**Background**

A rental firm hires out warehouse robots by the season. It needs a low mobile robot that drives under a loaded rack, lifts it, carries it and sets it down. Units move between sites, run on worn, dusty floors and are repaired where they stand.

**Goals**

- Carry 600 kg, with its centre up to 1 m above the floor and 100 mm off the middle, at 1.8 m/s or more.
- Lift the rack's legs at least 20 mm clear, within 5 s.
- Turn on the spot inside a 1,100 mm circle while the rack keeps its heading.
- Cross 8 mm steps and 4% ramps with full load.
- Stop for a person within 2.6 m from top speed.
- Drive loaded for 2 hours between charges, and charge unattended.
- Allow a battery or drive wheel to be changed on site with hand tools in 20 minutes.

**Constraints**

- Racks: underside 295 mm above the floor, legs at the four corners, 800 mm clear between them both ways. Leave 40 mm on each side.
- Code tags mark the floor and the middle of each rack's underside. The robot must read both.
- Docks: 48 V, two sprung tongues 40 mm apart, 174 mm above the floor.
- Own mass: 200 kg at most, the limit of the firm's handling trolleys.
- Installed motor power: 2,300 W, to suit the firm's 48 V packs.
- Safety to ISO 3691-4.
- Volume: 500 a year. Factory cost: 9,000 euros at most.
- The maker builds small machines. It has no certified welders, and tooling must pay for itself within 1,500 robots.

The designer's answer:

**What a tall 600 kg load asks of the wheels**

1. **Drive force.** I allow 172 kg for the robot, so 772 kg rolls, or 7.57 kN. With 1.5% rolling drag, a 4% ramp asks 7,570 × 0.055 = 416 N. Speeding up at 1.0 m/s² adds 772 N. On 160 mm wheels that is 1,190 × 0.08 / 2 = 48 N·m each.

2. **Wheel drives.** A 750 W motor of 2.39 N·m through a 12:1 planetary reducer gives about 27 N·m rated and 80 N·m peak. At 240 rpm the wheel runs at 2.0 m/s. The reducer's bearings take 5 kN, and the worst wheel load is about 2 kN. Two of these motors leave 800 W for lifting and turning.

3. **Linked rockers, not sprung wheels.** On a rigid four-caster frame, the springs can't press harder than the empty robot weighs, 1.7 kN. At a grip of 0.6 that gives 1,010 N, which is too little. A frame hinged across its middle would put the hinge under the lift. So each side has two rockers. The front one joins the drive wheel to the front caster. The rear one carries the rear caster, and a cam follower in its nose rolls in a slot of the front one, above the axle. The pivots are 210 mm from the axle and the casters 325 mm, so the wheels take (325 − 210) / 325 = 35% of the frame's load, about 2.75 kN with their own weight. An 8 mm bump under a drive wheel tilts a rocker by about 1.4°. Polyurethane cushions stop it at 2°.

4. **Tipping.** About 132 kg of the robot rests on the pivots. With the load 100 mm forward, the frame lifts at (732 × 9.81 × 210 − 600 × 9.81 × 100) / (600 × 938 + 9,000) = 1.6 m/s². Braking at 1.0 m/s² down a 4% ramp counts as 1.4, too near for a tall load. So the controller holds every speed ramp to 0.8, which counts as 1.2. From 2.0 m/s a stop would then take 2.8 m, so top speed is held to 1.8 m/s, or 215 rpm. The sums for drives and screws keep 1.0, on the safe side.

**Lifting round an open middle**

5. **Four screws.** A central column or a scissor would block the view of the rack's tag. Four 20 × 5 ball screws stand on a 290 mm square instead, with the floor camera and the rack camera on the robot's axis between them. With the load off centre and the robot braking on a ramp, the worst screw carries about 4.3 kN of its 15.2.

6. **The nuts turn.** A turning screw would have to stand 60 mm above the lowered nut. With turning nuts, the screws hang into the chassis and the plate stays at 265 mm. Each nut runs in a taper roller bearing and a ball bearing.

7. **One motor and one belt.** Four lift motors would cost more and need synchronising. A 400 W motor, a 10:1 gearbox and one toothed belt turn all four nuts. Lifting 648 kg takes 6,360 × 0.005 / (2π × 0.9) = 5.6 N·m at the nuts, or about 0.5 of the motor's 1.27 N·m. Speed is 18 mm/s; a 20:1 gearbox would take 6.7 s. Four 20 mm posts in ball bushes take side loads, which spares the screws.

**Turning beneath the rack**

8. **Slewing ring.** The plate stands on a 128-tooth ring, driven by a 21-tooth pinion, a 30:1 gearbox and a second 400 W motor. It gives 200 N·m at 90°/s. A 1.2 m square rack (144 kg m²) at 1 rad/s² needs 144 N·m. Nothing electric turns with the plate, so there is no slip ring.

9. **Aluminium plate.** The 12 mm plate weighs about 13 kg. Steel would add 25 kg and use up the mass margin. If a rack bears only on the plate's ends, they sag by up to about 5 mm.

10. **Rounded body.** A square-cornered body of 950 × 650 would need a 1,151 mm circle. Corners of R125 and arched ends bring the body to 982 mm; the front stop button's head makes it 996 mm.

**A structure without welds**

11. **Chassis.** One grey iron casting with a 10 mm floor replaces a welded frame and its fixtures. Sand casting suits 500 a year. It asks for draft, foot fillets and three common milled levels, at 40, 90 and 132 mm.

12. **Rockers.** They are S355 plate, faced to 21 mm at the joints. The caster arm's neck, about 28 × 22 mm, sees about 140 MPa.

**Seeing, stopping and charging**

13. **One scanner.** It looks out of a slot across the nose. A second one would ease reversing but is expensive, so speed backwards and on the spot is held to 0.3 m/s. A safety controller watches scanner, stop buttons, bumpers and wheel encoders. It stops the drives over 1.9 m/s, from which a stop takes 2.5 m.

14. **Power.** The 48 V, 25 Ah pack stands at the rear. The charging pads lie 12 mm deep in funnels and are dead off the dock.

15. **Cables.** A loom runs along each side above the rockers. The carrier's leads hang in loops for the stroke, and the wheel motors' leads have slack for the rockers.

**How it is made**

- Plate parts: laser cut, then bored and faced.
- Pins, posts, spindles and hubs: turned. Guide posts and pinion are hardened.
- Tyres: polyurethane moulded round a raised rim on the hub, which locks them.
- Plain covers: ABS sheet, cut and bent hot. Moulds are kept for fascia, rear window, arches, lenses and camera hood.
- Deck: vacuum formed.
- Bought: motors, reducers, bearings, ball screws, slewing ring, casters, battery, drivers, controller, sensors.

**How it goes together**

1. Fit camera hood, safety controller and computer to the chassis.
2. Build the rocker pairs with drives and casters, and pin them on.
3. Build the lift on the bench with its carrier, and lower it in whole.
4. Add electronics, harness and wheels.
5. Fit front shell, top plate, battery and rear shell.

For service, the rear shell comes off with four side screws, two deck screws and one plug. Two more screws and a plug free the battery, which slides out under the lowered plate. A wheel comes off through its arch: jack up the robot, pry out the cap and undo seven screws.

**Check against the brief**

- Load of 600 kg, 1 m high, 100 mm off: met by calculation for speeding up and braking, 1.6 m/s² against 1.2. In curves the load leans over casters only 195 mm from the middle; how fast it may take them has to be worked out and set in the controller before release. A 300 kg load 200 mm off would lift the frame at 1.0, too little for a ramp, so no load may lie more than 100 mm off.
- Speed: met forwards, 1.8 m/s.
- Lift: met, 265 + 60 − 295 = 30 mm, about 25 with the plate's ends sagging, in 3.3 s.
- Turning circle and heading: met, 996 mm over the stop button; at 0.3 m/s the body turns at 59°/s, and the plate can turn back at 90.
- 4% ramp: met, 48 of 80 N·m. Climbing asks a grip of 416 / 2,750 = 0.15; speeding up as well asks 0.43, to be tested on dusty floors.
- 8 mm step: missed from a standstill with the load 100 mm forward. The casters then ask 90 N·m a wheel. A centred load asks 65, and a grip of about 0.6. Dust may not leave that much, so this case isn't shown either. A run-up at low speed is to be tested. Question to the buyer: may the robot back off and take steps only with a run-up? If not, it needs larger casters, and rockers, chassis and battery bay that make room for them.
- Stopping: 1.8² / (2 × 0.8) + 0.15 × 1.8 = 2.3 m by calculation, inside the scanner's 3 m field. To be tested.
- Two hours: about 360 W from a 1.2 kWh pack suggests 2.7 h at 80% use. To be tested.
- Unattended charging and dock position: contacts 40 mm apart, 174 mm high. Docking is to be tested.
- Battery or wheel in 20 minutes: to be timed.
- Rack fit: met, 30 mm above and 75 mm each side.
- Tags: a camera on the axis for each. Reading is to be tested in dust.
- Mass: 172 kg is the allowance in the sums, and it is already passed: the pieces add up to an estimated 181 kg without harness, nut brakes and mats. Up to the limit of 200 that leaves 19 kg for these and any larger casters. Whether that is enough is to be worked out, then weighed. At 200 kg the drives need 49 N·m a wheel instead of 48.
- Power: met, 2 × 750 + 2 × 400 = 2,300 W at 48 V.
- ISO 3691-4: missed as it stands, since the gap under the raised plate is open to hands. Before release the deck needs pressure-sensitive mats that stop the lift before it crushes a hand; the lowered plate leaves them 12 mm, so their thickness has to be worked out. The rest is to be assessed.
- Cost: not costed. One lift motor, one scanner, a shared motor type and sheet covers serve it.
- No certified welders: met, no load-bearing welds. Tooling payback: not costed.

Weak spots:

- If the lift belt breaks, the load runs down 60 mm onto the posts' collars. Before release each nut needs a spring-closed brake of its own, shut whenever the lift stands still or the belt fails; room, mass and cost are to be worked out.
- The casters stand 60 mm inboard of the rockers, and their wheels can trail 25 mm further in. That puts up to about 200 N·m sideways into short pivot bushes. Their wear is to be tested.
- The front shell comes off only after the top plate.
- The model still lacks the deck mats, the nut brakes, and the larger casters with their room that the step may call for.

design.py (build123d, millimetres) builds the pieces and their assembly, and ends with product, the parts list, where each made piece names the folder of its shop programs. Its other words: bodies: what moves as one, the first standing still; joins: how the copies of a body hold; joints: a tree, each at 0 in the pose drawn; flexible: thin and springy; stops: copies that meet at the end of a range; loops: pins that close a linkage; couples: gears, screws, belts and cables; rolls: how it runs on the floor; cables: drawn only; order: each copy with the way it comes from, and how far; show: about six seconds of the product at work; along: threaded on before the wire is fixed; carries: the load of its use; yearly: how many are made in a year; spec: the ratings, loads, sizes and flows of such a product; drives: what moves each axis; tools: tool points with their payload. Part 1 of 5:

FILE: design.py
"""Under-ride warehouse robot for 600 kg: two driven wheels on linked side rockers, a four-screw lift and a turntable."""

import math

from build123d import *

# Sizes are laid out with the front at -x and the left side at -y, from the floor midway between the drive wheels.
STANCE = Rot(0, 0, 90)  # the robot as a whole stands with its front toward -y


def sin(degrees):
    return math.sin(math.radians(degrees))


def cos(degrees):
    return math.cos(math.radians(degrees))


def tan(degrees):
    return math.tan(math.radians(degrees))


def polar(radius, angles):
    return [(radius * cos(a), radius * sin(a)) for a in angles]


def pair(x, y):
    return [(x, -y), (x, y)]


def four(x, y):
    return pair(-x, y) + pair(x, y)


LOW = (Align.CENTER, Align.CENTER, Align.MIN)
HIGH = (Align.CENTER, Align.CENTER, Align.MAX)
SIDES = (-1, 1)  # left, right
DIAGONALS = (45, 135, 225, 315)

# ---- Outline and covers
LENGTH, WIDTH, HEIGHT, CLEARANCE = 950, 650, 265, 20
PROUD = 7  # bumpers and arches stand out from the walls
NOSE_X, SIDE_Y = LENGTH / 2 - PROUD, WIDTH / 2 - PROUD
CORNER_R, END_ANGLE = 125, 23
LAND = 4  # straight between the corner and the end arc
END_R = (SIDE_Y - LAND * cos(END_ANGLE) - CORNER_R * (1 - sin(END_ANGLE))) / sin(END_ANGLE)
END_X = END_R - NOSE_X  # centre of the front arc
CORNER_X, CORNER_Y = (END_R - CORNER_R) * cos(END_ANGLE) - LAND * sin(END_ANGLE) - END_X, SIDE_Y - CORNER_R
WALL, SEAM = 3, 0.5  # SEAM: half the gap between the two shells, and the gap between neighbouring panels
SKIRT_TOP, STRIPE_TOP, PANEL_TOP, DECK_TOP = 101, 121, 227, 241
RAIL_LAP = 12  # the rail runs on behind skirt and panel
RAIL_STEP_ANGLE = 70  # ahead of this the front rail is low
STRIPE_Z = (SKIRT_TOP + STRIPE_TOP) / 2
STRIPE_SCREW_X, STRIPE_SCREW_ANGLE = 134, 80
SCREW_PLATE_L, SCREW_PLATE_W, SCREW_PLATE_T = 30, 14, 1.5  # under each cover screw
NOTCH_X, NOTCH_W, NOTCH_TOP = 240, 24, 48
BUMPER_H, BUMPER_END = 11, NOTCH_X + NOTCH_W / 2 + 2
SLANT_LOW_X, SLANT_TOP_X, PANEL_R = 308, 265, 7
ARCH_Z, ARCH_R, ARCH_A, ARCH_B, ARCH_DEEP = 83, 90, 100, 112, 18
ARCH_STEP_Z, ARCH_SHALLOW = 124, 5  # below this level the collar is shallow
DECK_CHAMFER, DECK_R, DECK_DRAFT = 14, 5, 3
DECK_OPENING_L, DECK_OPENING_W = 544, 490  # the carrier rises through it
DECK_SCREWS, DECK_POCKET_W, DECK_POCKET_DEEP, DECK_POCKET_DRAFT = pair(-20, 288), 11, 4.5, 40
DECK_SEAT, DECK_SEAT_T = DECK_TOP - DECK_POCKET_DEEP, 2.5  # the sheet thins as it is drawn into the pockets
MOULD_DRAFT = 0.7
MOULD_R, WINDOW_BACK_R = WALL / 2, 4  # inside corners between moulded walls, and the back of the rear window's tray
RAIL_NOTCH_Z = SKIRT_TOP + WALL - MOULD_R  # the front rail passes under the button pocket
SLOT_LOW, SLOT_TOP, SLOT_BACK_X, SLOT_END_X, SLOT_Y, SLOT_R = 173, 217, -375, -335, 290, 25
SLOT_RIBS, SLOT_RIB_PITCH = 17, 11
POCKET_Y, POCKET_W, POCKET_Z, POCKET_H, POCKET_X = -153, 118, 138.5, 62, -418
FRONT_BUTTONS = [(-112, 151), (-112, 124)]
PORT_AT, PORT_D = (-136, 138), 12
STOP_AT, STOP_POCKET_D, STOP_X = (146, 141), 46, -433
SONARS, SONAR_D, SONAR_THREAD, SONAR_X = [(-66, 146), (66, 146)], 34, 24, -461
TOF_Z, TOF_W, TOF_H = 153, 24, 20
NOSE_SEAM_Y, NOSE_SEAM_W, NOSE_SEAM_DEEP = (-90, 122), 1, 0.5  # a fine seam under the sensors, level with the stripe's top
SCANNER_X, SCANNER_HOLE, SCANNER_Z = -424, 66, 125
LIGHT_ANGLE, LIGHT_Z, LIGHT_L, LIGHT_W, LIGHT_H, LENS_WALL = 52, 101, 108, 20, 4.5, 1.5
LIGHT_LEAD_Z, LIGHT_LEAD_D = 141, 8
WINDOW_ANGLE, WINDOW_Z, WINDOW_H, WINDOW_X, WINDOW_LAP = 18, 174, 64, -428, 8  # rear control window, drawn facing -x
REAR_STOP_Y, REAR_BUTTONS = 152, [(98, WINDOW_Z + 13), (98, WINDOW_Z - 13)]
DISPLAY_Y, DISPLAY_W, DISPLAY_H = -135, 72, 44
REAR_EYE_Y, REAR_EYE_W, REAR_EYE_H = -70, 32, 32
CHARGER_W, CHARGER_H, CHARGER_DEEP, CHARGER_SUNK = 84, 36, 24, 12  # the robot backs these contacts onto its dock's sprung tongues
CHARGER_PAD, CHARGER_PAD_T, CHARGER_POLES = (30, 22), 4, [(-20, 0), (20, 0)]
CHARGER_SHOULDER_D, CHARGER_STUD_L = 10, 18  # each pad's shoulder passes block and panel, so that its nuts press on metal only
M6_WASHER_T, M6_NUT_H, LUG_W, LUG_T, LUG_L, LUG_TUBE_D, LUG_TUBE_L = 1.6, 5.2, 10, 1.7, 18, 5.5, 8
DOCK_SWITCH_Y, DOCK_SWITCH = 62, (26, 36, 13)  # it senses the dock's coded magnet through the panel
SHELL_PLUG_X, SHELL_PLUG_Z, SHELL_SOCKET, SHELL_PLUG = 75, 194, (60, 36, 14), (56, 32, 18)  # all leads of a shell part here, near the seam
STOP_HOLE, BUTTON_HOLE = 22.3, 16.2  # IEC 60947-5-1 panel holes

# ---- Top plate
PLATE_L, PLATE_W, PLATE_T, PLATE_END_R, PLATE_CORNER_R, PLATE_EDGE = 900, 560, 12, 480, 115, 0.8
PLATE_Z = HEIGHT - PLATE_T
OPENING, PLATE_PCD, ACCESS_PCD, ACCESS_D = 265, 330, 410, 17
PLATE_SCREWS = polar(PLATE_PCD / 2, range(0, 360, 45))
FIXTURE_HOLES = polar(ACCESS_PCD / 2, range(0, 360, 90))  # for bolts that enter by the plate's thickness
FLAG_R, FLAG_ANGLE, FLAG_L, FLAG_W, FLAG_T, FLAG_TAP = 240, 202, 40, 16, 4, 7  # one steel flag under the plate marks its zero
LABEL_X, LABEL_L, LABEL_W, LABEL_R, LABEL_DEEP = -385, 62, 84, 6, 1
EDGE_BREAK = 0.3  # on cut edges that a hand meets

# ---- Drive wheels
WHEEL_D, WHEEL_W, WHEEL_Y, HUB_D, CAP_D, TYRE_EDGE = 160, 40, 290, 130, 62.5, 4
AXLE_Z = WHEEL_D / 2
HUB_DISH_D, HUB_DISH = 120, 1
HUB_PILOT_D, HUB_PILOT_L, HUB_WEB, HUB_POCKET_D, CAP_T = 63, 5, 13, 60.6, 9
FLANGE_Y = WHEEL_Y - WHEEL_W / 2 + HUB_PILOT_L
CAP_RING_D, CAP_CORD, CAP_GROOVE_W, CAP_PLAY = 59, 2, 2.8, 0.15  # an O-ring, squeezed by an eighth, holds the cap
PRY_NOTCHES, PRY_D, PRY_DEEP = polar(CAP_D / 2, range(0, 360, 90)), 6, 4  # a blade goes through these into a groove of the cap
WHEEL_DOWEL, *WHEEL_SCREWS = polar(25, range(0, 360, 45))  # ISO 9409-1-50: seven M6 and a 6 mm dowel inside the 63 pilot
WHEEL_PIN, PIN_PRESS = dict(d=6, head=5.5, shank_d=4, shank=8), 0.02  # a diamond pin, pressed into the hub up to its head, slides into the flange's 6 H7 hole
WHEEL_DOWEL_SEAT = WHEEL_PIN["shank_d"] - PIN_PRESS
RIM_D, TREAD_CHEEK = 145, 4  # the tread is moulded round a raised rim, which locks it

# ---- Chassis: one grey iron casting
CHASSIS_INSET, FLOOR_T, CAST_DRAFT, CAST_R, STOCK = 8, 10, 1.2, 3, 3
FLOOR_TOP, GATE_FLAT_X = CLEARANCE + FLOOR_T, NOSE_X - CHASSIS_INSET - 2
DRAINS, DRAIN_D = four(120, 130) + [(-230, 0), (300, 0)], 7  # four in the middle bay, one in each end bay
RIM_T, RIM_TOP = 8, 38  # the battery slides out over the rim
PAD_Z, POST_Z, BASE_Z = 40, 90, 132  # the three milled levels
WELL_X, WELL_Y = 92, 243  # cut-out for wheel and rocker
GAP_X, GAP_Y = 66, 224  # the reducer passes the side walls here
DIP_W, DIP_Y = 56, 186  # and dips into the floor here
SIDE_WALL_X, SIDE_WALL_Y, SIDE_WALL_T = 228, 234, 11
CROSS_WALLS_X, CROSS_WALL_T, CROSS_WALL_TOP = (-185, 193), 10, 94
CABLE_GATE_Y, CABLE_GATE_Z, CABLE_HOLE, CABLE_HOLE_D = 110, 52, (49, 57), 25  # the rear wall is low at its ends, and the front one has a hole
BASE_SCREWS = four(128, 227) + four(178, 227)
FRONT_RESTS, REAR_RESTS, REST_D = pair(-179, 80), pair(CROSS_WALLS_X[1], 80), 22  # the lift base also rests on the cross walls
CASTER_X, CASTER_Y, CASTER_WELL_D = 325, 195, 160
PIVOT_X, PIVOT_Z = 210, 62  # four pivots carry the frame, as far ahead of the load as behind it
PIVOT_BOSS_W, PIVOT_BOSS_TOP, PIVOT_INNER_Y, PIVOT_FACE_Y, PIVOT_MILLED_Z = 48, 86, 190, 243.3, 35
LIMIT_X, LIMIT_Z, LIMIT_BOSS_W, LIMIT_BOSS_TOP, LIMIT_INNER_Y, LIMIT_FACE_Y, LIMIT_MILLED_Z = -104, 100, 32, 120, 219, 238.5, 84
FLOOR_EYE_D = 66  # open: the floor camera is sealed at its own lens
HOOD_FOOT_D, HOOD_EYE_D, HOOD_RIM_D, HOOD_EAR_W, HOOD_SCREWS = 78, 44, 60, 14, [(-46, 0), (46, 0)]  # its hood stands between the wheel motors
HOOD_GASKET_T, HOOD_SQUEEZE = 8, 2.5
MOTOR_BED_W, MOTOR_BED_Y, MOTOR_BED_DEEP = 92, (42, 200), 2  # the floor is sunk under the wheel motors, which swing with the rockers
BATTERY_X, BATTERY_L, BATTERY_W, BATTERY_H, BATTERY_RAIL_Y = 300, 186, 228, 190, 80
BATTERY_PIN_D, BATTERY_PIN_L, BATTERY_PIN_Z, BATTERY_PIN_X = 8, 30, 76, 189  # the pack slides onto two pins; two screws hold its rear flange
BATTERY_SCREWS, BATTERY_FLANGE, BATTERY_FLANGE_T = pair(BATTERY_X + BATTERY_L / 2 + 12, BATTERY_RAIL_Y), 22, 4
BAY_X = -322  # front bay: the computer below, the tray above
COMPUTER_L, COMPUTER_W, COMPUTER_H = 104, 136, 42
COMPUTER_SCREWS = [(BAY_X + x, y) for x, y in four(20, 77)]
TRAY_L, TRAY_W, TRAY_T, TRAY_LIP = 116, 220, 2, 14
TRAY_SCREWS = [(BAY_X + x, y) for x, y in four(44, 98)]
SCANNER_FEET = pair(SCANNER_X, 58)
SAFETY_AT, SAFETY_L, SAFETY_W, SAFETY_H = (-222, -133), 44, 68, 90
SAFETY_SCREWS = [(SAFETY_AT[0], SAFETY_AT[1] + y) for _, y in pair(0, SAFETY_W / 2 + 8)]
BRACKET_T, TAPPED_T = 3, 5  # brackets with plain holes, and those with M5 threads
BRACKET_W, BRACKET_FOOT, BRACKET_SCREW = 18, 36, 25  # cover brackets

# ---- Shelves over the rear casters, drawn as the right one
SHELF_Z, SHELF_T, SHELF_X, SHELF_Y = 145, 5, (230, 411), (118, 242)
SHELF_TOP, SHELF_FEET = SHELF_Z + SHELF_T, [(238, 126), (238, 174), (392, 126), (404, 232)]
DRIVER_X, DRIVER_Y, DRIVER_L, DRIVER_W, DRIVER_H = 313, 155, 118, 72, 24
DRIVER_SCREWS = four(53, 30)
SHELF_TAB_X, SHELF_TAB_Y = 194, 189  # on the left, this tab carries the charge relay
GEAR_Y, GEAR_EAR = 217, 29  # outboard: fuses and contactor on the left, the power board on the right
FUSE_X, CONTACTOR_X, POWER_X = 282, 356, 321
RELAY_AT, PRECHARGE_FUSE_AT, SMALL_EAR = (212, 215), (397, 162), 20
RELAY_SCREWS, PRECHARGE_FUSE_SCREWS = [[(x, y + way * SMALL_EAR) for way in SIDES] for x, y in (RELAY_AT, PRECHARGE_FUSE_AT)]
POWER_SCREWS = four(68, 19)
RESISTOR_AT, RESISTOR, RESISTOR_EAR = (134, 173), (54, 34, 24), 35  # the braking resistor lies on the iron floor
RESISTOR_SCREWS = [(RESISTOR_AT[0] + way * RESISTOR_EAR, RESISTOR_AT[1]) for way in SIDES]

# ---- Rockers and casters
# On each side one rocker carries the wheel and the front caster. A second one carries the rear caster, and its nose rides on the first.
# The wheels take 37 % of the loaded weight. With the load's centre 1 m high, the frame stays level up to 2.6 m/s2 under 600 kg in the middle,
# up to 1.6 m/s2 under 600 kg that lie 100 off it, and up to 1.0 m/s2 under 300 kg that lie 200 off it; the last two are the limits of loading.
ROCKER_Y, ROCKER_T, ROCKER_RING_R, ROCKER_SWING = 245, 21, 60, 2  # ROCKER_T: over the milled seats
ROCKER_LOW, ROCKER_WAIST, ROCKER_TOP, BEAM_END_H = 38, 102, 130, 32
FOLLOWER_Z, FOLLOWER_D, FOLLOWER_W, FOLLOWER_STUD, FOLLOWER_STUD_L = 158, 26, 12, 10, 23  # KR26
SLOT_TRAVEL, EAR_WEB, LAP_T, LAP_GAP, LAP_X = 16, 10, 10, 1, 42  # ear and nose are half-lapped
CUSHION_D, CUSHION_BORE, CUSHION_L = 28, 16, 30
LIMIT_HOLE, LIMIT_THREAD, LIMIT_THREAD_L = 35.9, 12, 18  # ISO 7379 shoulder screw 16
PIN_D, PIN_SHANK_D, PIN_SHANK_L, PIN_HEAD_D, PIN_HEAD_H, PIN_FLATS, PIN_THREAD, PIN_THREAD_L = 25, 20, 16, 35, 6, 30, 16, 22
BUSH_OD, BUSH_L, BUSH_FLANGE, BUSH_FLANGE_T = 28, 11.5, 35, 1.5  # ISO 3547
BUSH_ROOT_R, BUSH_SEAT_CHAMFER = 1.5, 1.7  # the seat's chamfer clears the bend under the flange, so the flange lies flat
CASTER_D, CASTER_W, CASTER_H, CASTER_TRAIL, CASTER_TOP, CASTER_TOP_T = 100, 32, 122, 25, 78, 4
CASTER_SCREWS = four(30, 30)
PAD_L, PAD_T = 84, 10
PAD_SCREWS = [(x, ROCKER_Y + ROCKER_T / 2 - CASTER_Y) for x in (-28, 0, 28)]

# ---- Motors and reducers
MOTOR_80 = dict(size=80, length=130, spigot=70, pcd=90, screw=6, shaft=19, shaft_l=35, key=6, aside=-18, safety=True)  # 750 W servo frame
MOTOR_60 = dict(size=60, length=125, spigot=50, pcd=70, screw=5, shaft=14, shaft_l=26, key=5, aside=0, safety=False)  # 400 W servo frame
MOTOR_FLANGE_T = 8
WHEEL_RATIO, LIFT_RATIO, TURN_RATIO = 12, 10, 30
REDUCER_D, REDUCER_BODY_D, REDUCER_FLANGE_D, REDUCER_FLANGE_T, REDUCER_L = 90, 80, 114, 8, 73
REDUCER_SCREWS = polar(52, [22.5 + a for a in range(0, 360, 45)])
BOX, BOX_PILOT_D, BOX_INPUT, BOX_SHAFT_D, KEY_W, KEY_HUB = 60, 40, 50, 14, 5, 2.3  # right-angle gearboxes; DIN 6885 key
BOX_SCREWS = polar(26, DIAGONALS)
LIFT_BOX_DROP, TURN_BOX_DROP = 60, 85  # from the mounting face down to the motor's axis

# ---- Lift
STROKE, OVERRUN, LEAD, SCREW_D = 60, 2, 5, 20  # the hard stop lies beyond the working stroke
BASE_L, BASE_W, BASE_T = 376, 480, 12
BASE_TOP = BASE_Z + BASE_T
LIFT_SCREWS = polar(ACCESS_PCD / 2, (45, 315, 225, 135))  # in the order in which the belt passes them
HOUSING_D, HOUSING_L, HOUSING_FLANGE_D, HOUSING_FLANGE_T = 66, 50, 87, 6
HOUSING_SCREWS = polar(38.5, DIAGONALS)
JOURNAL_D, BEARING_OD, TAPER_T, TAPER_CUP_T, BALL_T = 30, 55, 17, 13, 13  # bearings 32006 and 6006
BALL_PCD, BALL_D = 42.5, 7.1
CUP_SEAT, BALL_SEAT = BEARING_OD - 0.04, BEARING_OD + 0.02  # P7 and G7: the ball bearing's outer ring slides
# A wave spring pushes that ring down, and so draws the cone into its cup: 500 N, and 600 N on a 32006 that stands 0.32 high.
WAVE_OD, WAVE_ID, WAVE_T, WAVES, WAVE_GAP, WAVE_FREE = 54.6, 47, 1.8, 4, 2.6, 4.3
BALL_Z, SPACER_D, SPACER_T, HOUSING_SHOULDER_D = BASE_TOP - HOUSING_L, 37, 7, 48
SEAL_OD, SEAL_T, SEAL_SUNK = 58, 7, 3  # the seal stops on a shoulder, 3 under the tips of the ball nut's screws
TAPER_Z = BALL_Z + BALL_T + SPACER_T
SPINDLE_Z = TAPER_Z + TAPER_T
SPINDLE_NECK_D, SPINDLE_NECK_L, SPINDLE_FLANGE_D, SPINDLE_FLANGE_T, SPINDLE_BORE = 40, 20, 60, 9, 22
LOCK_NUT_D, LOCK_NUT_T = 45, 7  # KM6
NUT_D, NUT_L, NUT_FLANGE_D, NUT_FLANGE_T, NUT_FLAT = 36, 51, 58, 10, 44  # DIN 69051 nut, 20 x 5
NUT_SCREWS = polar(23.5, (0, 45, 135, 180, 225, 315))
PULLEY_Z, PULLEY_L, PULLEY_HUB_L = SPINDLE_Z + SPINDLE_NECK_L + SPINDLE_FLANGE_T, 20, 8
NUT_TEETH, DRIVE_TEETH, BELT_PITCH, BELT_W, BELT_BACK, BELT_LAND = 40, 30, 5, 15, 1.2, 0.57  # HTD 5M
LIFT_BOX_AT, IDLER_AT, IDLER_D, IDLER_BORE, IDLER_FOOT_D, IDLER_TRAVEL = (150, 68), (69.1, 102), 40, 12, 26, 12
IDLER_WASHER_T, STOP_WASHER_D, STOP_WASHER_T, TARGET_D = 4, 28, 4, 44  # one stop washer is wider: the end switches see its rim
JACK_AT, JACK_BLOCK, JACK_Z, JACK_SCREW_L, JACK_SCREWS = (97, IDLER_AT[1]), (14, 32, 15), 9, 30, pair(0, 10)  # a set screw pushes the idler and keeps it there
T_NUT, T_NUT_NECK, T_NUT_STEP = 15, 9.7, 6  # DIN 508 M8 for a slot of 10
BELT_COVER_FLAT, BELT_COVER_R, BELT_COVER_LOW, BELT_STANDOFF = 352, 6, 153, 40  # no finger passes under its skirts
BELT_COVER_Z, BELT_COVER_SCREWS = BASE_TOP + BELT_STANDOFF, four(66, 150)
SCREW_L, SCREW_FLATS = 128, 16
FLOAT_D, FLOAT_L, FLOAT_THREAD, FLOAT_THREAD_L = 10, 12, 8, 13  # ISO 7379 shoulder screws hold the ball screws, which float in their greased seats
SIDE_FLOAT, END_FLOAT = 0.6, 0.2
GUIDES, GUIDE_D, GUIDE_COLLAR_D, GUIDE_SEAT = four(80, 203), 20, 32, 4
GUIDE_BUSH_D, GUIDE_BUSH_L, GUIDE_FLANGE_D, GUIDE_FLANGE_T = 32, 42, 54, 8
GUIDE_SCREWS = polar(21.5, DIAGONALS)
GUIDE_Z, GUIDE_L = BASE_TOP + GUIDE_FLANGE_T, GUIDE_BUSH_L + STROKE + OVERRUN
SWITCH_X, SWITCH_Y, SWITCH_D, SWITCH_L, SWITCH_GAP, HOME_SWITCH_L = GUIDES[2][0], -162, 12, 48, 1.5, 62
TARGET_Z, SWITCH_LEAD, SWITCH_TRAVEL = GUIDE_Z - GUIDE_L - STOP_WASHER_T / 2, 3, 6  # a switch trips with the rim 3 short of its axis; the upper one is set in a slot
SWITCH_Z = (TARGET_Z - OVERRUN, TARGET_Z + STROKE + SWITCH_LEAD)
SWITCH_SCREWS = [(SWITCH_X + x, SWITCH_Y + 22) for x in (-12, 12)]
CAMERA, CAMERA_H = 50, 28
CAMERA_SCREWS = four(19, 19)
DECK_FEET = four(20, 200)
DECK_BRACKET_W, DECK_RISER_Y = 60, 222
LOOM_Y, LOOM_RING, LOOM_RING_W, LOOM_RING_T = 258, (40, 30), 12, 2  # a ring under each deck bracket holds the loom clear of the wheel

# ---- Turntable
RING_TOP, RING_H, RING_STEP, RING_D, RACE_D, RING_BORE, RING_FACE = PLATE_Z, 32, 8, 356, 290, 235, 22
CARRIER_TOP, CARRIER_T, CARRIER_D = RING_TOP - RING_H - RING_STEP, 15, 300
FACED, FACED_D, FACED_FORK, FACED_SPOT_D = 1, 316, (120, 220), 20  # the seats of ring, turn drive and shoulder screws' heads are milled flat in one set-up
CARRIER_Z, ARM_TOP = CARRIER_TOP + FACED - CARRIER_T, CARRIER_TOP + FACED
SCREW_SEAT = CARRIER_T - FACED - FLOAT_L + END_FLOAT  # the web under a shoulder screw's head is milled on both faces
RING_PCD, RING_DOWEL_ANGLE, RING_DOWEL_IN = 260, 15, 10  # a round dowel places the inner ring, and a diamond pin across from it clocks it
RING_PIN = dict(d=8, head=11.5, shank_d=6, shank=10)  # its head is captive between the carrier and the floor of the ring's hole
RING_SCREWS, RING_DOWELS, WELL_SCREWS = polar(RING_PCD / 2, range(0, 360, 30)), polar(RING_PCD / 2, (RING_DOWEL_ANGLE, RING_DOWEL_ANGLE + 180)), polar(RING_PCD / 2, DIAGONALS)
MODULE, RING_TEETH, PINION_TEETH, PINION_FACE, BACKLASH = 3, 128, 21, 24, 0.15
PINION_X, PINION_Z = -MODULE * (RING_TEETH + PINION_TEETH) / 2, RING_TOP - RING_H - 0.5
MOUNT_L, MOUNT_W, MOUNT_T, MOUNT_TRAVEL = 70, 120, 6, 3
MOUNT_SCREWS = four(18, 49)
GUARD_T, GUARD_HALF, GUARD_END, GUARD_TOP, GUARD_FOOT_L, GUARD_FOOT_Y = 2, 38.5, 28, 27, 50, 57  # fence round the pinion
HOME_AT = polar(FLAG_R, [FLAG_ANGLE])[0]
WELL_D, WELL_Z, WELL_EYE_D, PANE_D = 284, CARRIER_TOP + RING_H, 140, 160  # a pane shuts the well, 1 over the rack camera's lens

BOARD_T, POWER_BOARD, POWER_STANDOFF = 1.6, (146, 48), 10
CONTROL_AT, CONTROL_BOARD, CONTROL_STANDOFF = (BAY_X, 30), (92, 120), 10
CONTROL_SCREWS = four(41, 55)
LIGHT_BOARD, LIGHT_BOARD_T = (14, 96), 1
SPEAKER_AT, SPEAKER_PITCH, ANTENNA_AT = (BAY_X - 14, -70), 32, (BAY_X + 30, -62)
CONTROL_SOCKETS = {"front shell": (-38, -5), "speaker": (-38, 42), **dict(zip(("home", "left driver", "battery", "computer", "right driver", "safety", "supply"), [(38, 14 * k) for k in range(-3, 4)]))}
POWER_SOCKETS = {"supply": (54, -17), "precharge": (54, 17), "safety": (-54, 17), **dict(zip(("computer", "control", "left driver", "right driver"), [(12 * k - 55, -18) for k in range(4)]))}
BOARD_SOCKET_H = 7


# ======== Shared sketches and profiles
def half_plan(inset=0.0, splay=0.0):
    """Front half of the body's outline, inset from the wall; the sides open by splay."""
    end_r, corner_r, last = END_R - inset, CORNER_R - inset, 90 - splay
    nose = (END_X - end_r * cos(END_ANGLE), -end_r * sin(END_ANGLE))
    start, middle, side = [(-CORNER_X - corner_r * cos(a), -CORNER_Y - corner_r * sin(a)) for a in (END_ANGLE, 55, last)]
    seam = (0, side[1] + side[0] * tan(splay))
    with BuildSketch() as outline:
        with BuildLine():
            Line(nose, start)
            ThreePointArc(start, middle, side)
            Line(side, seam)
            mirror(about=Plane.XZ)
            ThreePointArc(nose, (END_X - end_r, 0), (nose[0], -nose[1]))
            Line(seam, (0, -seam[1]))
        make_face()
    return outline.sketch


def plan(inset=0.0):
    with BuildSketch() as outline:
        add(half_plan(inset))
        mirror(about=Plane.YZ)
    return outline.sketch


def prism(sketch, low, top, draft=0.0):
    with BuildPart() as block:
        with BuildSketch(Plane.XY.offset(low)):
            add(sketch)
        extrude(amount=top - low, taper=draft, dir=(0, 0, 1))
    return block.part


def on_corner(angle, z, inset=0.0, end=-1, side=-1):
    """Place on a corner of the wall, angle round from the long axis: z points out of the wall and y up."""
    out = Vector(end * cos(angle), side * sin(angle), 0)
    return Plane(Vector(end * CORNER_X, side * CORNER_Y, z) + out * (CORNER_R - inset), Vector(0, 0, 1).cross(out), out).location


def on_side(x, z, inset, side):
    return Plane((x, side * (SIDE_Y - inset), z), (-side, 0, 0), (0, side, 0)).location


def on_front(x, y, z):
    return Plane((x, y, z), (0, -1, 0), (-1, 0, 0)).location


def stripe_places(inset, end=-1):
    return [on_side(end * STRIPE_SCREW_X, STRIPE_Z, inset, s) for s in SIDES] + [on_corner(STRIPE_SCREW_ANGLE, STRIPE_Z, inset, end, s) for s in SIDES]


def chamfered(steps):
    """Points (radius, z) of a turned outline from steps (diameter, z) or (diameter, z, chamfer)."""
    corners, points = [Vector(s[0] / 2, s[1]) for s in steps], []
    for k, (step, corner) in enumerate(zip(steps, corners)):
        if len(step) > 2:
            points += [corner + (other - corner).normalized() * step[2] for other in (corners[k - 1], corners[(k + 1) % len(steps)])]
        else:
            points.append(corner)
    return [(p.X, p.Y) for p in points]


def section(steps):
    """Half section of a round piece, ready to revolve about z."""
    with BuildSketch(Plane.XZ) as half:
        Polygon(*chamfered(steps), align=None)
    return half.sketch


def groove(d, start, end):
    return section([(d, start), (d + 12, start), (d + 12, end), (d, end)])


# ======== Covers: two bonded shells, each drawn as the front one
def band(inset, low, top):
    """A strip bent round one end of the body, cut back for the wheel arches."""
    with BuildPart() as strip:
        with BuildSketch(Plane.XY.offset(low)):
            add(half_plan(inset))
            add(half_plan(inset + WALL), mode=Mode.SUBTRACT)
            Rectangle(2 * SEAM, WIDTH, mode=Mode.SUBTRACT)
        extrude(amount=top - low, dir=(0, 0, 1))
        with Locations((0, 0, ARCH_Z)):
            Cylinder(ARCH_R + SEAM, WIDTH, rotation=(90, 0, 0), mode=Mode.SUBTRACT)
    return strip.part


def end_sector(first, last):
    """Wedge from the centre of the end arc, between two angles toward -y."""
    with BuildSketch() as wedge:
        Polygon((END_X, 0), *[(END_X - 2 * END_R * cos(a), -2 * END_R * sin(a)) for a in (first, last)], align=None)
    return wedge.sketch


def make_skirt():
    with BuildPart() as skirt:
        add(band(0, CLEARANCE, SKIRT_TOP))
        with BuildSketch(Plane.XZ):  # the bumper's lead goes in here
            with Locations((-NOTCH_X, CLEARANCE)):
                SlotOverall(2 * (NOTCH_TOP - CLEARANCE), NOTCH_W, rotation=90)
        extrude(amount=WIDTH, both=True, mode=Mode.SUBTRACT)
    return skirt.part


def make_rear_band():
    with BuildPart() as strip:
        add(band(0, STRIPE_TOP, PANEL_TOP))
        add(prism(end_sector(-WINDOW_ANGLE, WINDOW_ANGLE), WINDOW_Z - WINDOW_H / 2, WINDOW_Z + WINDOW_H / 2), mode=Mode.SUBTRACT)
    return strip.part


def make_rear_rail():
    with BuildPart() as rail:
        add(band(WALL, SKIRT_TOP - RAIL_LAP, STRIPE_TOP + RAIL_LAP))
        with Locations(*stripe_places(WALL)):
            Cylinder(5.5 / 2, 4 * WALL, mode=Mode.SUBTRACT)
    return rail.part


def rail_notch_angles():
    return [math.degrees(math.asin((-POCKET_Y + s * (POCKET_W / 2 + 2 * WALL + MOULD_R)) / (END_R - 2 * WALL))) for s in SIDES]


def make_front_rail():
    with BuildPart() as rail:
        add(make_rear_rail())
        with BuildSketch(Plane.XY.offset(SKIRT_TOP + RAIL_LAP)):  # low behind the fascia
            far = (-CORNER_X - 2 * CORNER_R * cos(RAIL_STEP_ANGLE), CORNER_Y + 2 * CORNER_R * sin(RAIL_STEP_ANGLE))
            Polygon((-CORNER_X, 0), (-CORNER_X, CORNER_Y), far, (-LENGTH, far[1]), (-LENGTH, 0), align=None)
            mirror(about=Plane.XZ)
        extrude(amount=HEIGHT, dir=(0, 0, 1), mode=Mode.SUBTRACT)
        add(prism(end_sector(*rail_notch_angles()), RAIL_NOTCH_Z, HEIGHT), mode=Mode.SUBTRACT)  # passes the button pocket
    return rail.part


def make_side_panel():
    with BuildPart() as panel:
        with BuildSketch() as outline:
            Polygon((-SLANT_LOW_X, STRIPE_TOP), (-SEAM, STRIPE_TOP), (-SEAM, PANEL_TOP), (-SLANT_TOP_X, PANEL_TOP), align=None)
            fillet(outline.vertices().sort_by(Axis.X)[:2], PANEL_R)
            with Locations((0, ARCH_Z)):
                Circle(ARCH_R + SEAM, mode=Mode.SUBTRACT)
        extrude(amount=WALL)
    return panel.part


def deck_body(wall):
    """The deck as a solid lid, wall inside its outer face."""
    seat = wall * DECK_SEAT_T / WALL
    with BuildPart() as lid:
        add(prism(plan(WALL + wall), SLOT_TOP, DECK_TOP - wall, DECK_DRAFT))
        chamfer(lid.edges().group_by(Axis.Z)[-1], DECK_CHAMFER - 0.55 * wall)
        fillet([e for e in lid.edges() if e.bounding_box().size.Z < 0.01 and e.center().Z > SLOT_TOP + 1], DECK_R + WALL - wall)
        with BuildSketch(Plane.XY.offset(DECK_SEAT - seat)):  # the screws' pockets open through the chamfer
            for x, y in DECK_SCREWS:
                SlotCenterPoint((x, math.copysign(SIDE_Y, y)), (x, y), DECK_POCKET_W + 2 * (wall - seat * sin(DECK_POCKET_DRAFT)) / cos(DECK_POCKET_DRAFT))
        extrude(amount=2 * DECK_POCKET_DEEP, dir=(0, 0, 1), taper=-DECK_POCKET_DRAFT, mode=Mode.SUBTRACT)
        if not wall:  # outside, the pockets' rims are rounded by the sheet's thickness
            fillet([e for e in lid.edges(Select.NEW) if e.center().Z > DECK_SEAT + 0.1], WALL)
    return lid.part


def make_deck_cover():
    with BuildPart() as deck:
        add(deck_body(0))
        add(deck_body(WALL), mode=Mode.SUBTRACT)
        split(bisect_by=Plane.YZ.offset(-SEAM), keep=Keep.BOTTOM)
        with BuildSketch(Plane.XY.offset(DECK_TOP)):
            SlotOverall(DECK_OPENING_L, DECK_OPENING_W)
            with Locations(*DECK_SCREWS):
                Circle(5.5 / 2)
        extrude(amount=-DECK_POCKET_DEEP - 2 * WALL, mode=Mode.SUBTRACT)
    return deck.part


def scanner_slot(wall):
    """Room of the scanner's slot, grown by wall."""
    with BuildSketch() as back:
        flare = (SLOT_END_X - SLOT_BACK_X) * tan(3)
        Polygon(*pair(SLOT_BACK_X + wall, SLOT_Y - flare - wall)[::-1], *pair(2 * SLOT_END_X - SLOT_BACK_X + wall, SLOT_Y + flare - wall), align=None)
        fillet(back.vertices().sort_by(Axis.X)[:2], SLOT_R - wall)
    with BuildPart() as room:
        with BuildSketch(Plane.XZ):
            mouth, end = -LENGTH / 2, SLOT_END_X + wall
            rise = (end - mouth) * tan(MOULD_DRAFT)
            Polygon((mouth, SLOT_LOW - wall), (end, SLOT_LOW - wall + rise), (end, SLOT_TOP + wall - rise), (mouth, SLOT_TOP + wall), align=None)
        extrude(amount=WIDTH / 2, both=True)
        add(prism(back.sketch, 0, HEIGHT), mode=Mode.SUBTRACT)
        corners = [e for e in room.edges() if e.center().X > SLOT_BACK_X - 1]
        fillet([e for e in corners if e.bounding_box().size.Z < 1 or e.center().X > end - 1 and abs(e.center().Y) < SIDE_Y], MOULD_R + wall)
        if not wall:
            with BuildSketch(Plane.XY.offset(SLOT_LOW - WALL)):  # ribs that trap stray light behind the scanner
                with Locations((SLOT_BACK_X, 0)), GridLocations(0, SLOT_RIB_PITCH, 1, SLOT_RIBS):
                    Polygon((1, -1.6), (1, 1.6), (-WALL, 0.6), (-WALL, -0.6), align=None)
            extrude(amount=SLOT_TOP, dir=(0, 0, 1), mode=Mode.SUBTRACT)
    return room.part


def fascia_pockets(wall):
    """Button pocket, stop button's pocket and the seats of the two round sensors, grown by wall."""
    with BuildPart() as pockets:
        with BuildSketch(Plane(on_front(POCKET_X + wall, POCKET_Y, POCKET_Z))):
            RectangleRounded(POCKET_W - 1 + 2 * wall, POCKET_H - 1 + 2 * wall, 5 + wall)
        extrude(amount=POCKET_X + LENGTH / 2 + wall, taper=-MOULD_DRAFT)
        for x, (y, z), d in [(STOP_X, STOP_AT, STOP_POCKET_D), *[(SONAR_X, at, SONAR_D + 1) for at in SONARS]]:
            with BuildSketch(Plane(on_front(x + wall, y, z))):
                Circle(d / 2 + wall)
            extrude(amount=x + LENGTH / 2 + wall, taper=-1)
        fillet([e for floor in pockets.faces().filter_by(Axis.X).sort_by(Axis.X)[-2:] for e in floor.edges()], MOULD_R + wall)  # the two deep ones
    return pockets.part


def nose_seam():
    with BuildPart() as seam:
        with BuildSketch(Plane.XY.offset(STRIPE_TOP - NOSE_SEAM_W)):
            with Locations((-NOSE_X, NOSE_SEAM_Y[0])):
                Rectangle(CORNER_R / 2, NOSE_SEAM_Y[1] - NOSE_SEAM_Y[0], align=(Align.CENTER, Align.MIN))
            add(half_plan(NOSE_SEAM_DEEP), mode=Mode.SUBTRACT)
        extrude(amount=NOSE_SEAM_W, dir=(0, 0, 1))
    return seam.part


def fascia_openings():
    """All that is open to the front: slot, pockets, seam, the room for the deck's lip, and the holes."""
    with BuildPart() as room:
        with BuildSketch(Plane.XY.offset(SLOT_TOP - WALL - MOULD_R)):
            with Locations((SLOT_END_X, 0)):
                Rectangle(NOSE_X, WIDTH, align=(Align.MAX, Align.CENTER))
            add(half_plan(2 * WALL + SEAM), mode=Mode.SUBTRACT)
        extrude(amount=HEIGHT, dir=(0, 0, 1))
        add(scanner_slot(0))
        add(fascia_pockets(0))
        add(nose_seam())
        for x, places, d in ((POCKET_X, FRONT_BUTTONS, BUTTON_HOLE), (POCKET_X, [PORT_AT], PORT_D + 0.2), (STOP_X, [STOP_AT], STOP_HOLE), (SONAR_X, SONARS, SONAR_THREAD + 0.3)):
            with Locations(*[on_front(x + WALL, y, z) for y, z in places]):
                Cylinder(d / 2, 2 * WALL, align=LOW)
        with BuildSketch(Plane(on_front(WALL + SEAM - NOSE_X, 0, TOF_Z))):
            RectangleRounded(TOF_W, TOF_H, 2)
        extrude(amount=PROUD, taper=-2)
    return room.part


def scanner_core():
    with BuildPart() as core:
        with BuildSketch(Plane.XY.offset(SLOT_LOW + WALL)):
            with Locations((SCANNER_X, 0)):
                Circle(SCANNER_HOLE / 2)
        extrude(amount=-(SLOT_LOW - SKIRT_TOP + 50), taper=-MOULD_DRAFT)
    return core.part


def fascia_holes():
    return [(p, 5.5) for p in stripe_places(0)[2:]] + [(on_corner(LIGHT_ANGLE, LIGHT_LEAD_Z, side=s), LIGHT_LEAD_D) for s in SIDES]


def roots(room, plain):
    """The edges along which slot, pockets or tray meet the inside of the wall; plain is the room without them."""
    return [e for e in room.edges() if e.bounding_box().min.Z > 1 and e.bounding_box().max.Z < HEIGHT - 1 and plain.shell().distance_to(e @ 0.5) < 0.01]


def fascia_side():
    """Corners (x, z) of the fascia's rear edge, from below."""
    gap = 2 * SEAM
    return [(-SLANT_LOW_X - gap, SKIRT_TOP + SEAM), (-SLANT_LOW_X - gap, STRIPE_TOP), (-SLANT_TOP_X - gap, PANEL_TOP)]


def make_fascia(drilled=True):
    plain = prism(half_plan(WALL, MOULD_DRAFT), 0, HEIGHT)
    with BuildPart() as room:
        add(plain)
        add(scanner_slot(WALL), mode=Mode.SUBTRACT)
        add(fascia_pockets(WALL), mode=Mode.SUBTRACT)
        fillet([e for e in roots(room, plain) if not (e.is_closed and e.center().X < SONAR_X + WALL)], MOULD_R)  # all but the round sensors' low pads
    with BuildPart() as lip_room:  # the deck's lip comes down over the slot's ceiling
        with BuildSketch(Plane.XY.offset(SLOT_TOP - SEAM)):
            add(half_plan(WALL, MOULD_DRAFT))
            add(half_plan(2 * WALL + SEAM, MOULD_DRAFT), mode=Mode.SUBTRACT)
        extrude(amount=RAIL_LAP, dir=(0, 0, 1))
    with BuildPart() as fascia:
        with BuildSketch(Plane.XZ):
            Polygon((-LENGTH, SKIRT_TOP + SEAM), *fascia_side(), (-LENGTH, PANEL_TOP), align=None)
        extrude(amount=WIDTH, both=True)
        add(prism(half_plan(0, MOULD_DRAFT), 0, HEIGHT), mode=Mode.INTERSECT)
        add(room.part, mode=Mode.SUBTRACT)
        add(lip_room.part, mode=Mode.SUBTRACT)
        add(fascia_openings(), mode=Mode.SUBTRACT)
        add(scanner_core(), mode=Mode.SUBTRACT)
        for place, d in fascia_holes() if drilled else ():
            with Locations(place):
                Cylinder(d / 2, 4 * WALL, mode=Mode.SUBTRACT)
    return fascia.part


def rear_tray(wall):
    """Room of the rear control window, grown by wall."""
    with BuildPart() as room:
        with BuildSketch(Plane(on_front(WINDOW_X + wall, 0, WINDOW_Z))):
            RectangleRounded(2 * ((END_R - WALL) * sin(WINDOW_ANGLE) - 1 + wall), WINDOW_H - 2 + 2 * wall, 4 + wall)
        extrude(amount=WINDOW_X + LENGTH / 2 + wall, taper=-1)
        fillet(room.faces().sort_by(Axis.X)[-1].edges(), WINDOW_BACK_R if wall else MOULD_R)
    return room.part


def rear_openings():
    with BuildPart() as room:
        add(rear_tray(0))
        with BuildSketch(Plane(on_front(WINDOW_X + WALL, 0, 0))):
            with Locations((-REAR_STOP_Y, WINDOW_Z)):
                Circle(STOP_HOLE / 2)
            with Locations(*[(-y, z) for y, z in REAR_BUTTONS]):
                Circle(BUTTON_HOLE / 2)
            with Locations((0, WINDOW_Z)), Locations(*CHARGER_POLES):
                Circle((CHARGER_SHOULDER_D + 0.4) / 2)
            for y, w, h in ((DISPLAY_Y, DISPLAY_W, DISPLAY_H), (REAR_EYE_Y, REAR_EYE_W, REAR_EYE_H)):
                with Locations((-y, WINDOW_Z)):
                    RectangleRounded(w, h, 2)
        extrude(amount=2 * WALL)
    return room.part


def behind_rear_panel():
    plain = prism(half_plan(2 * WALL), 0, HEIGHT)
    with BuildPart() as room:
        add(plain)
        add(rear_tray(WALL), mode=Mode.SUBTRACT)
        fillet(roots(room, plain), MOULD_R)
    return room.part


def make_rear_panel():
    with BuildPart() as panel:
        with BuildSketch(Plane(on_front(WINDOW_X + 2 * WALL, 0, WINDOW_Z))):
            RectangleRounded(2 * (END_R * sin(WINDOW_ANGLE) + WINDOW_LAP), WINDOW_H + 2 * WINDOW_LAP, 6)
        extrude(amount=WINDOW_X + LENGTH / 2 + 2 * WALL, taper=1)
        add(prism(half_plan(WALL), 0, HEIGHT), mode=Mode.INTERSECT)
        add(behind_rear_panel(), mode=Mode.SUBTRACT)
        add(rear_openings(), mode=Mode.SUBTRACT)
    return panel.part


def flare_body():
    """Outside of a wheel arch; z points out of the wall and y up, from the arch's centre."""
    with BuildPart() as flare:
        with BuildSketch():
            Ellipse(ARCH_A, ARCH_B)
        extrude(amount=1)
        with BuildSketch(Plane.XY.offset(1)):
            Ellipse(ARCH_A, ARCH_B)
        with BuildSketch(Plane.XY.offset(PROUD)):
            Ellipse(ARCH_R, ARCH_R + 0.5)
        loft()
    return flare.part


def make_arch_flare():
    with BuildPart() as hollow:
        with BuildSketch():
            Ellipse(ARCH_A - 3.5, ARCH_B - 7)
        with BuildSketch(Plane.XY.offset(PROUD - WALL)):
            Ellipse(ARCH_R + 1.5, ARCH_R + 3)
        loft()
    with BuildPart() as flare:
        add(flare_body())
        add(hollow.part, mode=Mode.SUBTRACT)
        with Locations((0, 0, -ARCH_DEEP)):  # the collar lines the wheel well
            Cone(ARCH_R - 0.5, ARCH_R, ARCH_DEEP + PROUD - WALL + 0.5, align=LOW)
            Cone(ARCH_R - WALL, ARCH_R - WALL - 0.4, ARCH_DEEP + PROUD, align=LOW, mode=Mode.SUBTRACT)
        fillet([e for e in flare.edges().filter_by(GeomType.CIRCLE) if abs(e.arc_center.Z - PROUD + WALL) < 0.01], MOULD_R)  # the collar's root
        with BuildSketch(Plane.XY.offset(-ARCH_SHALLOW)):  # the shells come off past the wheels and the cover brackets
            with Locations((0, ARCH_STEP_Z - ARCH_Z)):
                Rectangle(4 * ARCH_A, 2 * ARCH_B, align=(Align.CENTER, Align.MAX))
        extrude(amount=-ARCH_DEEP, taper=-1, mode=Mode.SUBTRACT)
        with BuildSketch():  # one half, from the seam down to the skirt's edge
            with Locations((-SEAM, CLEARANCE - ARCH_Z)):
                Rectangle(2 * ARCH_A, 2 * ARCH_B, align=(Align.MAX, Align.MIN))
        extrude(amount=ARCH_DEEP + 1, both=True, taper=1, mode=Mode.INTERSECT)
    return flare.part


def make_arch_flare_mirrored():
    with BuildPart() as flare:
        add(mirror(make_arch_flare(), about=Plane.YZ, mode=Mode.PRIVATE))
    return flare.part


def lens_body(wall):
    with BuildPart() as cap:
        with BuildSketch(Plane.XY.offset(-1)):
            RectangleRounded(LIGHT_W - 2 * wall, LIGHT_L - 2 * wall, 7 - wall)
        extrude(amount=LIGHT_H + 1 - wall, taper=2)
        fillet(cap.edges().group_by(Axis.Z)[-1], 2.2 - wall)
    return cap.part


def make_light_lens():
    with BuildPart() as lens:
        add(lens_body(0))
        add(lens_body(LENS_WALL), mode=Mode.SUBTRACT)
        with Locations((0, 0, -CORNER_R)):  # the rim lies on the corner
            Cylinder(CORNER_R, 2 * LIGHT_L, rotation=(90, 0, 0), mode=Mode.SUBTRACT)
    return lens.part


def screw_plate_outline():
    with BuildSketch() as outline:
        RectangleRounded(SCREW_PLATE_L, SCREW_PLATE_W, 2)
        Circle(5.5 / 2, mode=Mode.SUBTRACT)
    return outline.sketch


def make_screw_plate():
    with BuildPart() as plate:
        extrude(screw_plate_outline(), SCREW_PLATE_T)
    return plate.part


def make_corner_screw_plate():
    with BuildPart() as plate:
        with Locations((0, 0, -CORNER_R)):
            Cylinder(CORNER_R + SCREW_PLATE_T, 2 * SCREW_PLATE_W, rotation=(90, 0, 0))
            Cylinder(CORNER_R, 2 * SCREW_PLATE_W, rotation=(90, 0, 0), mode=Mode.SUBTRACT)
        extrude(screw_plate_outline(), 2 * SCREW_PLATE_T, both=True, mode=Mode.INTERSECT)
    return plate.part


def make_bumper():
    with BuildPart() as edge:
        with BuildSketch(Plane.XY.offset(CLEARANCE)):
            add(half_plan(-PROUD))
        extrude(amount=BUMPER_H, dir=(0, 0, 1))
        fillet([e for e in edge.edges().filter_by(Axis.Z, reverse=True) if e.center().X < -1], 4.5)
        add(prism(half_plan(), 0, HEIGHT), mode=Mode.SUBTRACT)
        split(bisect_by=Plane.YZ.offset(-BUMPER_END), keep=Keep.BOTTOM)
    return edge.part


# ======== Top plate and wheels
def plate_outline():
    corner_x = PLATE_L / 2 - PLATE_END_R + math.sqrt(PLATE_END_R ** 2 - (PLATE_W / 2) ** 2)
    with BuildSketch() as outline:
        with BuildLine():
            for end in SIDES:
                ThreePointArc((end * corner_x, -PLATE_W / 2), (end * PLATE_L / 2, 0), (end * corner_x, PLATE_W / 2))
                Line((-corner_x, end * PLATE_W / 2), (corner_x, end * PLATE_W / 2))
        make_face()
        fillet(outline.vertices(), PLATE_CORNER_R)
        Circle(OPENING / 2, mode=Mode.SUBTRACT)
    return outline.sketch


FLAG_PLACE, FLAG_SCREWS = Rot(0, 0, FLAG_ANGLE) * Pos(FLAG_R, 0), pair(0, FLAG_L / 2 - 7)
FLAG_HOLES = [tuple((FLAG_PLACE * Pos(*at)).position)[:2] for at in FLAG_SCREWS]

def make_top_plate():
    with BuildPart() as plate:
        extrude(plate_outline(), PLATE_T, dir=(0, 0, 1))
        chamfer(plate.edges().group_by(Axis.Z)[-1], PLATE_EDGE)
        with Locations((0, 0, PLATE_T)):
            with Locations(*PLATE_SCREWS):
                CounterSinkHole(9 / 2, 18.4 / 2, counter_sink_angle=90)
            with Locations(*polar(ACCESS_PCD / 2, DIAGONALS)):  # a key reaches the four lift screws
                CounterSinkHole(ACCESS_D / 2, ACCESS_D / 2 + EDGE_BREAK, counter_sink_angle=90)
            with Locations(*FIXTURE_HOLES):
                CounterSinkHole(10 / 2, 10 / 2 + EDGE_BREAK, counter_sink_angle=90)
        with BuildSketch(Plane.XY.offset(PLATE_T)):  # recess for the type label
            with Locations((LABEL_X, 0)):
                RectangleRounded(LABEL_L, LABEL_W, LABEL_R)
        extrude(amount=-LABEL_DEEP, mode=Mode.SUBTRACT)
        chamfer(plate.edges(Select.LAST).group_by(Axis.Z)[-1], EDGE_BREAK)
        with Locations(*[Location((x, y, 0), (180, 0, 0)) for x, y in FLAG_HOLES]):
            add(tapped_hole(4, FLAG_TAP), mode=Mode.SUBTRACT)
    return plate.part


def flag_outline():
    with BuildSketch() as outline:
        RectangleRounded(FLAG_W, FLAG_L, 2)
    return outline.sketch


def make_home_flag():
    """The face that the switch sees is on top."""
    with BuildPart() as flag:
        extrude(flag_outline(), FLAG_T)
        with Locations(*[(x, y, FLAG_T) for x, y in FLAG_SCREWS]):
            CounterSinkHole(4.5 / 2, 9.2 / 2, counter_sink_angle=90)
    return flag.part


HUB_FACE = WHEEL_W - HUB_PILOT_L
CAP_TOP = HUB_FACE - HUB_DISH
RIM_STEPS = [(HUB_D, TREAD_CHEEK - HUB_PILOT_L), (RIM_D, TREAD_CHEEK - HUB_PILOT_L, 1.5), (RIM_D, HUB_FACE - TREAD_CHEEK, 1.5), (HUB_D, HUB_FACE - TREAD_CHEEK)]
HUB_OUTSIDE = [(HUB_D, -HUB_PILOT_L, 0.5), *RIM_STEPS, (HUB_D, HUB_FACE, 1.5)]
HUB_STEPS = [(HUB_PILOT_D + 0.03, 0), (HUB_PILOT_D + 0.03, -HUB_PILOT_L, 0.8), *HUB_OUTSIDE, (HUB_DISH_D, HUB_FACE, 0.5), (HUB_DISH_D, CAP_TOP),
             (CAP_D, CAP_TOP, 0.8), (CAP_D, CAP_TOP - CAP_T), (HUB_POCKET_D, CAP_TOP - CAP_T), (HUB_POCKET_D, HUB_WEB), (25, HUB_WEB, 0.5), (25, 0)]
CAP_STEPS = [(0, 0), (CAP_D - CAP_PLAY, 0, 0.3), (CAP_D - CAP_PLAY, CAP_T, 0.3), (0, CAP_T)]
CAP_GROOVE, PRY_GROOVE = (CAP_RING_D, 1.2, 1.2 + CAP_GROOVE_W), (CAP_RING_D, CAP_T - 3.5, CAP_T - 1.5)


def make_wheel_hub():
    with BuildPart() as hub:
        revolve(section(HUB_STEPS), Axis.Z)
        with Locations((0, 0, HUB_WEB)):
            with Locations(*WHEEL_SCREWS):
                Hole(6.6 / 2, HUB_WEB)
            with Locations(WHEEL_DOWEL):
                Hole(WHEEL_DOWEL_SEAT / 2, HUB_WEB)
        with Locations(*[(x, y, CAP_TOP) for x, y in PRY_NOTCHES]):
            Hole(PRY_D / 2, PRY_DEEP)
    return hub.part


def make_hub_cap():
    with BuildPart() as cap:
        revolve(section(CAP_STEPS), Axis.Z)
        for cut in (CAP_GROOVE, PRY_GROOVE):
            revolve(groove(*cut), Axis.Z, mode=Mode.SUBTRACT)
    return cap.part


def make_tyre():
    with BuildPart() as tyre:
        with Locations((0, 0, -HUB_PILOT_L)):
            Cylinder(WHEEL_D / 2, WHEEL_W, align=LOW)
            fillet(tyre.edges().filter_by(GeomType.CIRCLE), TYRE_EDGE)
            Cylinder(HUB_D / 2, WHEEL_W, align=LOW, mode=Mode.SUBTRACT)
        revolve(section(RIM_STEPS), Axis.Z, mode=Mode.SUBTRACT)
    return tyre.part


# ======== Chassis
def around(centres, places):
    return [(x + u, y + v) for x, y in centres for u, v in places]


def cover_bracket_places():
    """Where each cover bracket stands: the origin is under its outer face, and x points out of the body."""
    straight = [Location((end * STRIPE_SCREW_X, side * (SIDE_Y - 2 * WALL), POST_Z), (0, 0, side * 90)) for end in SIDES for side in SIDES]
    reach = math.sqrt((CORNER_R - 2 * WALL) ** 2 - (BRACKET_W / 2) ** 2)
    corners = [Location((end * CORNER_X, side * CORNER_Y, POST_Z), (0, 0, side * (90 - end * (90 - STRIPE_SCREW_ANGLE)))) * Pos(reach, 0) for end in SIDES for side in SIDES]
    return straight + corners


COVER_POSTS = [tuple((p * Pos(-BRACKET_SCREW, 0)).position)[:2] for p in cover_bracket_places()]
SHELF_POSTS = [(x, side * y) for side in SIDES for x, y in SHELF_FEET]
# level, places, boss diameter at the floor, thread, its depth
CHASSIS_BOSSES = [
    (BASE_Z, BASE_SCREWS, 26, 8, 18),
    (POST_Z, COVER_POSTS + SCANNER_FEET, 20, 6, 16),
    (PAD_Z, TRAY_SCREWS + SHELF_POSTS + BATTERY_SCREWS, 18, 6, 12),
    (PAD_Z, COMPUTER_SCREWS + SAFETY_SCREWS + RESISTOR_SCREWS, 18, 5, 12),
]
BATTERY_RAIL, RESISTOR_RAIL = (BATTERY_L - 30, 12), (2 * RESISTOR_EAR - 30, 14)
PIVOT_BORE_L, PIVOT_TAP = PIN_SHANK_L + 1, PIN_SHANK_L + PIN_THREAD_L + 3


def standing_on_floor(long, wide, r, top):
    """A drafted rib or wall of the casting, or a round boss of radius r, with the fillet at its foot."""
    with BuildPart() as rib:
        for grow, level, draft in ((0, top, CAST_DRAFT), (CAST_R + 0.5, FLOOR_TOP, 0)):
            with BuildSketch(Plane.XY.offset(CLEARANCE)):
                if long == 2 * r:
                    Circle(r + grow)
                else:
                    RectangleRounded(long + 2 * grow, wide + 2 * grow, r + grow)
            extrude(amount=level - CLEARANCE, taper=draft)
        floor = next(face for face in rib.faces() if face.inner_wires())
        fillet(floor.inner_wires()[0].edges(), CAST_R)
    return rib.part


def chassis_casting(stock):
    """The casting, drafted up from the floor's underside, with stock on the milled levels."""
    pivot_y, limit_y = (PIVOT_INNER_Y, PIVOT_FACE_Y + 4), (LIMIT_INNER_Y, LIMIT_FACE_Y + 5)
    ribs = [  # length, width, corner radius, top, places
        (SIDE_WALL_X - GAP_X, SIDE_WALL_T, 4, BASE_Z - STOCK, four((SIDE_WALL_X + GAP_X) / 2, SIDE_WALL_Y)),  # side walls under the lift base
        (CROSS_WALL_T, 2 * SIDE_WALL_Y, 3, CROSS_WALL_TOP, [(CROSS_WALLS_X[0], 0)]),
        (CROSS_WALL_T - 1, 2 * SIDE_WALL_Y, 3, CABLE_GATE_Z, [(CROSS_WALLS_X[1], 0)]),
        (CROSS_WALL_T, 2 * CABLE_GATE_Y, 3, CROSS_WALL_TOP, [(CROSS_WALLS_X[1], 0)]),
        (*BATTERY_RAIL, 5, PAD_Z + stock, pair(BATTERY_X, BATTERY_RAIL_Y)),
        (*RESISTOR_RAIL, 5, PAD_Z + stock, [RESISTOR_AT]),
        (PIVOT_BOSS_W, pivot_y[1] - pivot_y[0], 6, PIVOT_BOSS_TOP, four(PIVOT_X, sum(pivot_y) / 2)),
        (LIMIT_BOSS_W, limit_y[1] - limit_y[0], 6, LIMIT_BOSS_TOP, pair(LIMIT_X, sum(limit_y) / 2)),
    ]
    rounds = [(REST_D, BASE_Z + stock, FRONT_RESTS + REAR_RESTS), *[(d, level + stock, places) for level, places, d, _, _ in CHASSIS_BOSSES]]
    features = [(standing_on_floor(*sizes), places) for *sizes, places in ribs + [(d, d, d / 2, top, places) for d, top, places in rounds]]
    with BuildPart() as casting:
        add(prism(plan(CHASSIS_INSET), CLEARANCE, RIM_TOP, CAST_DRAFT))
        add(prism(plan(CHASSIS_INSET + RIM_T), FLOOR_TOP, RIM_TOP + 1, -CAST_DRAFT), mode=Mode.SUBTRACT)
        fillet([e for e in casting.edges() if abs(e.center().Z - FLOOR_TOP) < 0.01], CAST_R)
        for feature, places in features:
            with Locations(*places):
                add(feature)
        add(prism(plan(CHASSIS_INSET), CLEARANCE, BASE_Z + STOCK, CAST_DRAFT), mode=Mode.INTERSECT)
        with Locations(*[(x, y, CLEARANCE - 1) for x, y in four(CASTER_X, CASTER_Y)]):
            Cone(CASTER_WELL_D / 2, CASTER_WELL_D / 2 + POST_Z * tan(CAST_DRAFT), POST_Z, align=LOW, mode=Mode.SUBTRACT)
        with BuildSketch(Plane.XY.offset(CLEARANCE - 1)):  # floor camera
            Circle(FLOOR_EYE_D / 2)
        extrude(amount=FLOOR_T + 2 * CAST_R, taper=-2, mode=Mode.SUBTRACT)
        with BuildSketch(Plane.XY.offset(FLOOR_TOP - MOTOR_BED_DEEP)):
            with Locations(*pair(0, sum(MOTOR_BED_Y) / 2)):
                RectangleRounded(MOTOR_BED_W, MOTOR_BED_Y[1] - MOTOR_BED_Y[0], 6)
        extrude(amount=MOTOR_BED_DEEP + 1, taper=-30, mode=Mode.SUBTRACT)
        with BuildSketch(Plane.XY.offset(CLEARANCE - 1)):  # wheel wells
            with Locations(*pair(0, WIDTH / 2)):
                RectangleRounded(2 * WELL_X, WIDTH - 2 * WELL_Y - 12, 8)
        extrude(amount=RIM_TOP, taper=-2, mode=Mode.SUBTRACT)
        with BuildSketch(Plane.XY.offset(CLEARANCE - 1)):  # room for the reducers and their flanges
            with Locations(*pair(0, WIDTH / 2)):
                RectangleRounded(2 * GAP_X - 8, WIDTH - 2 * GAP_Y, 8)
                RectangleRounded(DIP_W, WIDTH - 2 * DIP_Y, 8)
        extrude(amount=FLOOR_T + 2 * CAST_R, taper=-2, mode=Mode.SUBTRACT)
    return casting.part


def across(x, y, z, side):
    """Place on a face that looks sideways, out of the body."""
    return Plane((x, side * y, z), (1, 0, 0), (0, side, 0)).location


# x, length along x, y, and the levels between which it is milled
CHASSIS_FACES = [*[(end * PIVOT_X, PIVOT_BOSS_W, PIVOT_FACE_Y, PIVOT_MILLED_Z, PIVOT_BOSS_TOP) for end in SIDES], (LIMIT_X, LIMIT_BOSS_W, LIMIT_FACE_Y, LIMIT_MILLED_Z, BASE_Z - STOCK)]
FACE_CUTTER = 20
PIVOTS = [across(end * PIVOT_X, PIVOT_FACE_Y, PIVOT_Z, side) for side in SIDES for end in SIDES]
LIMITS = [across(LIMIT_X, LIMIT_FACE_Y, LIMIT_Z, side) for side in SIDES]
BATTERY_PINS = [Location((BATTERY_PIN_X, y, BATTERY_PIN_Z), (0, 90, 0)) for _, y in REAR_RESTS]
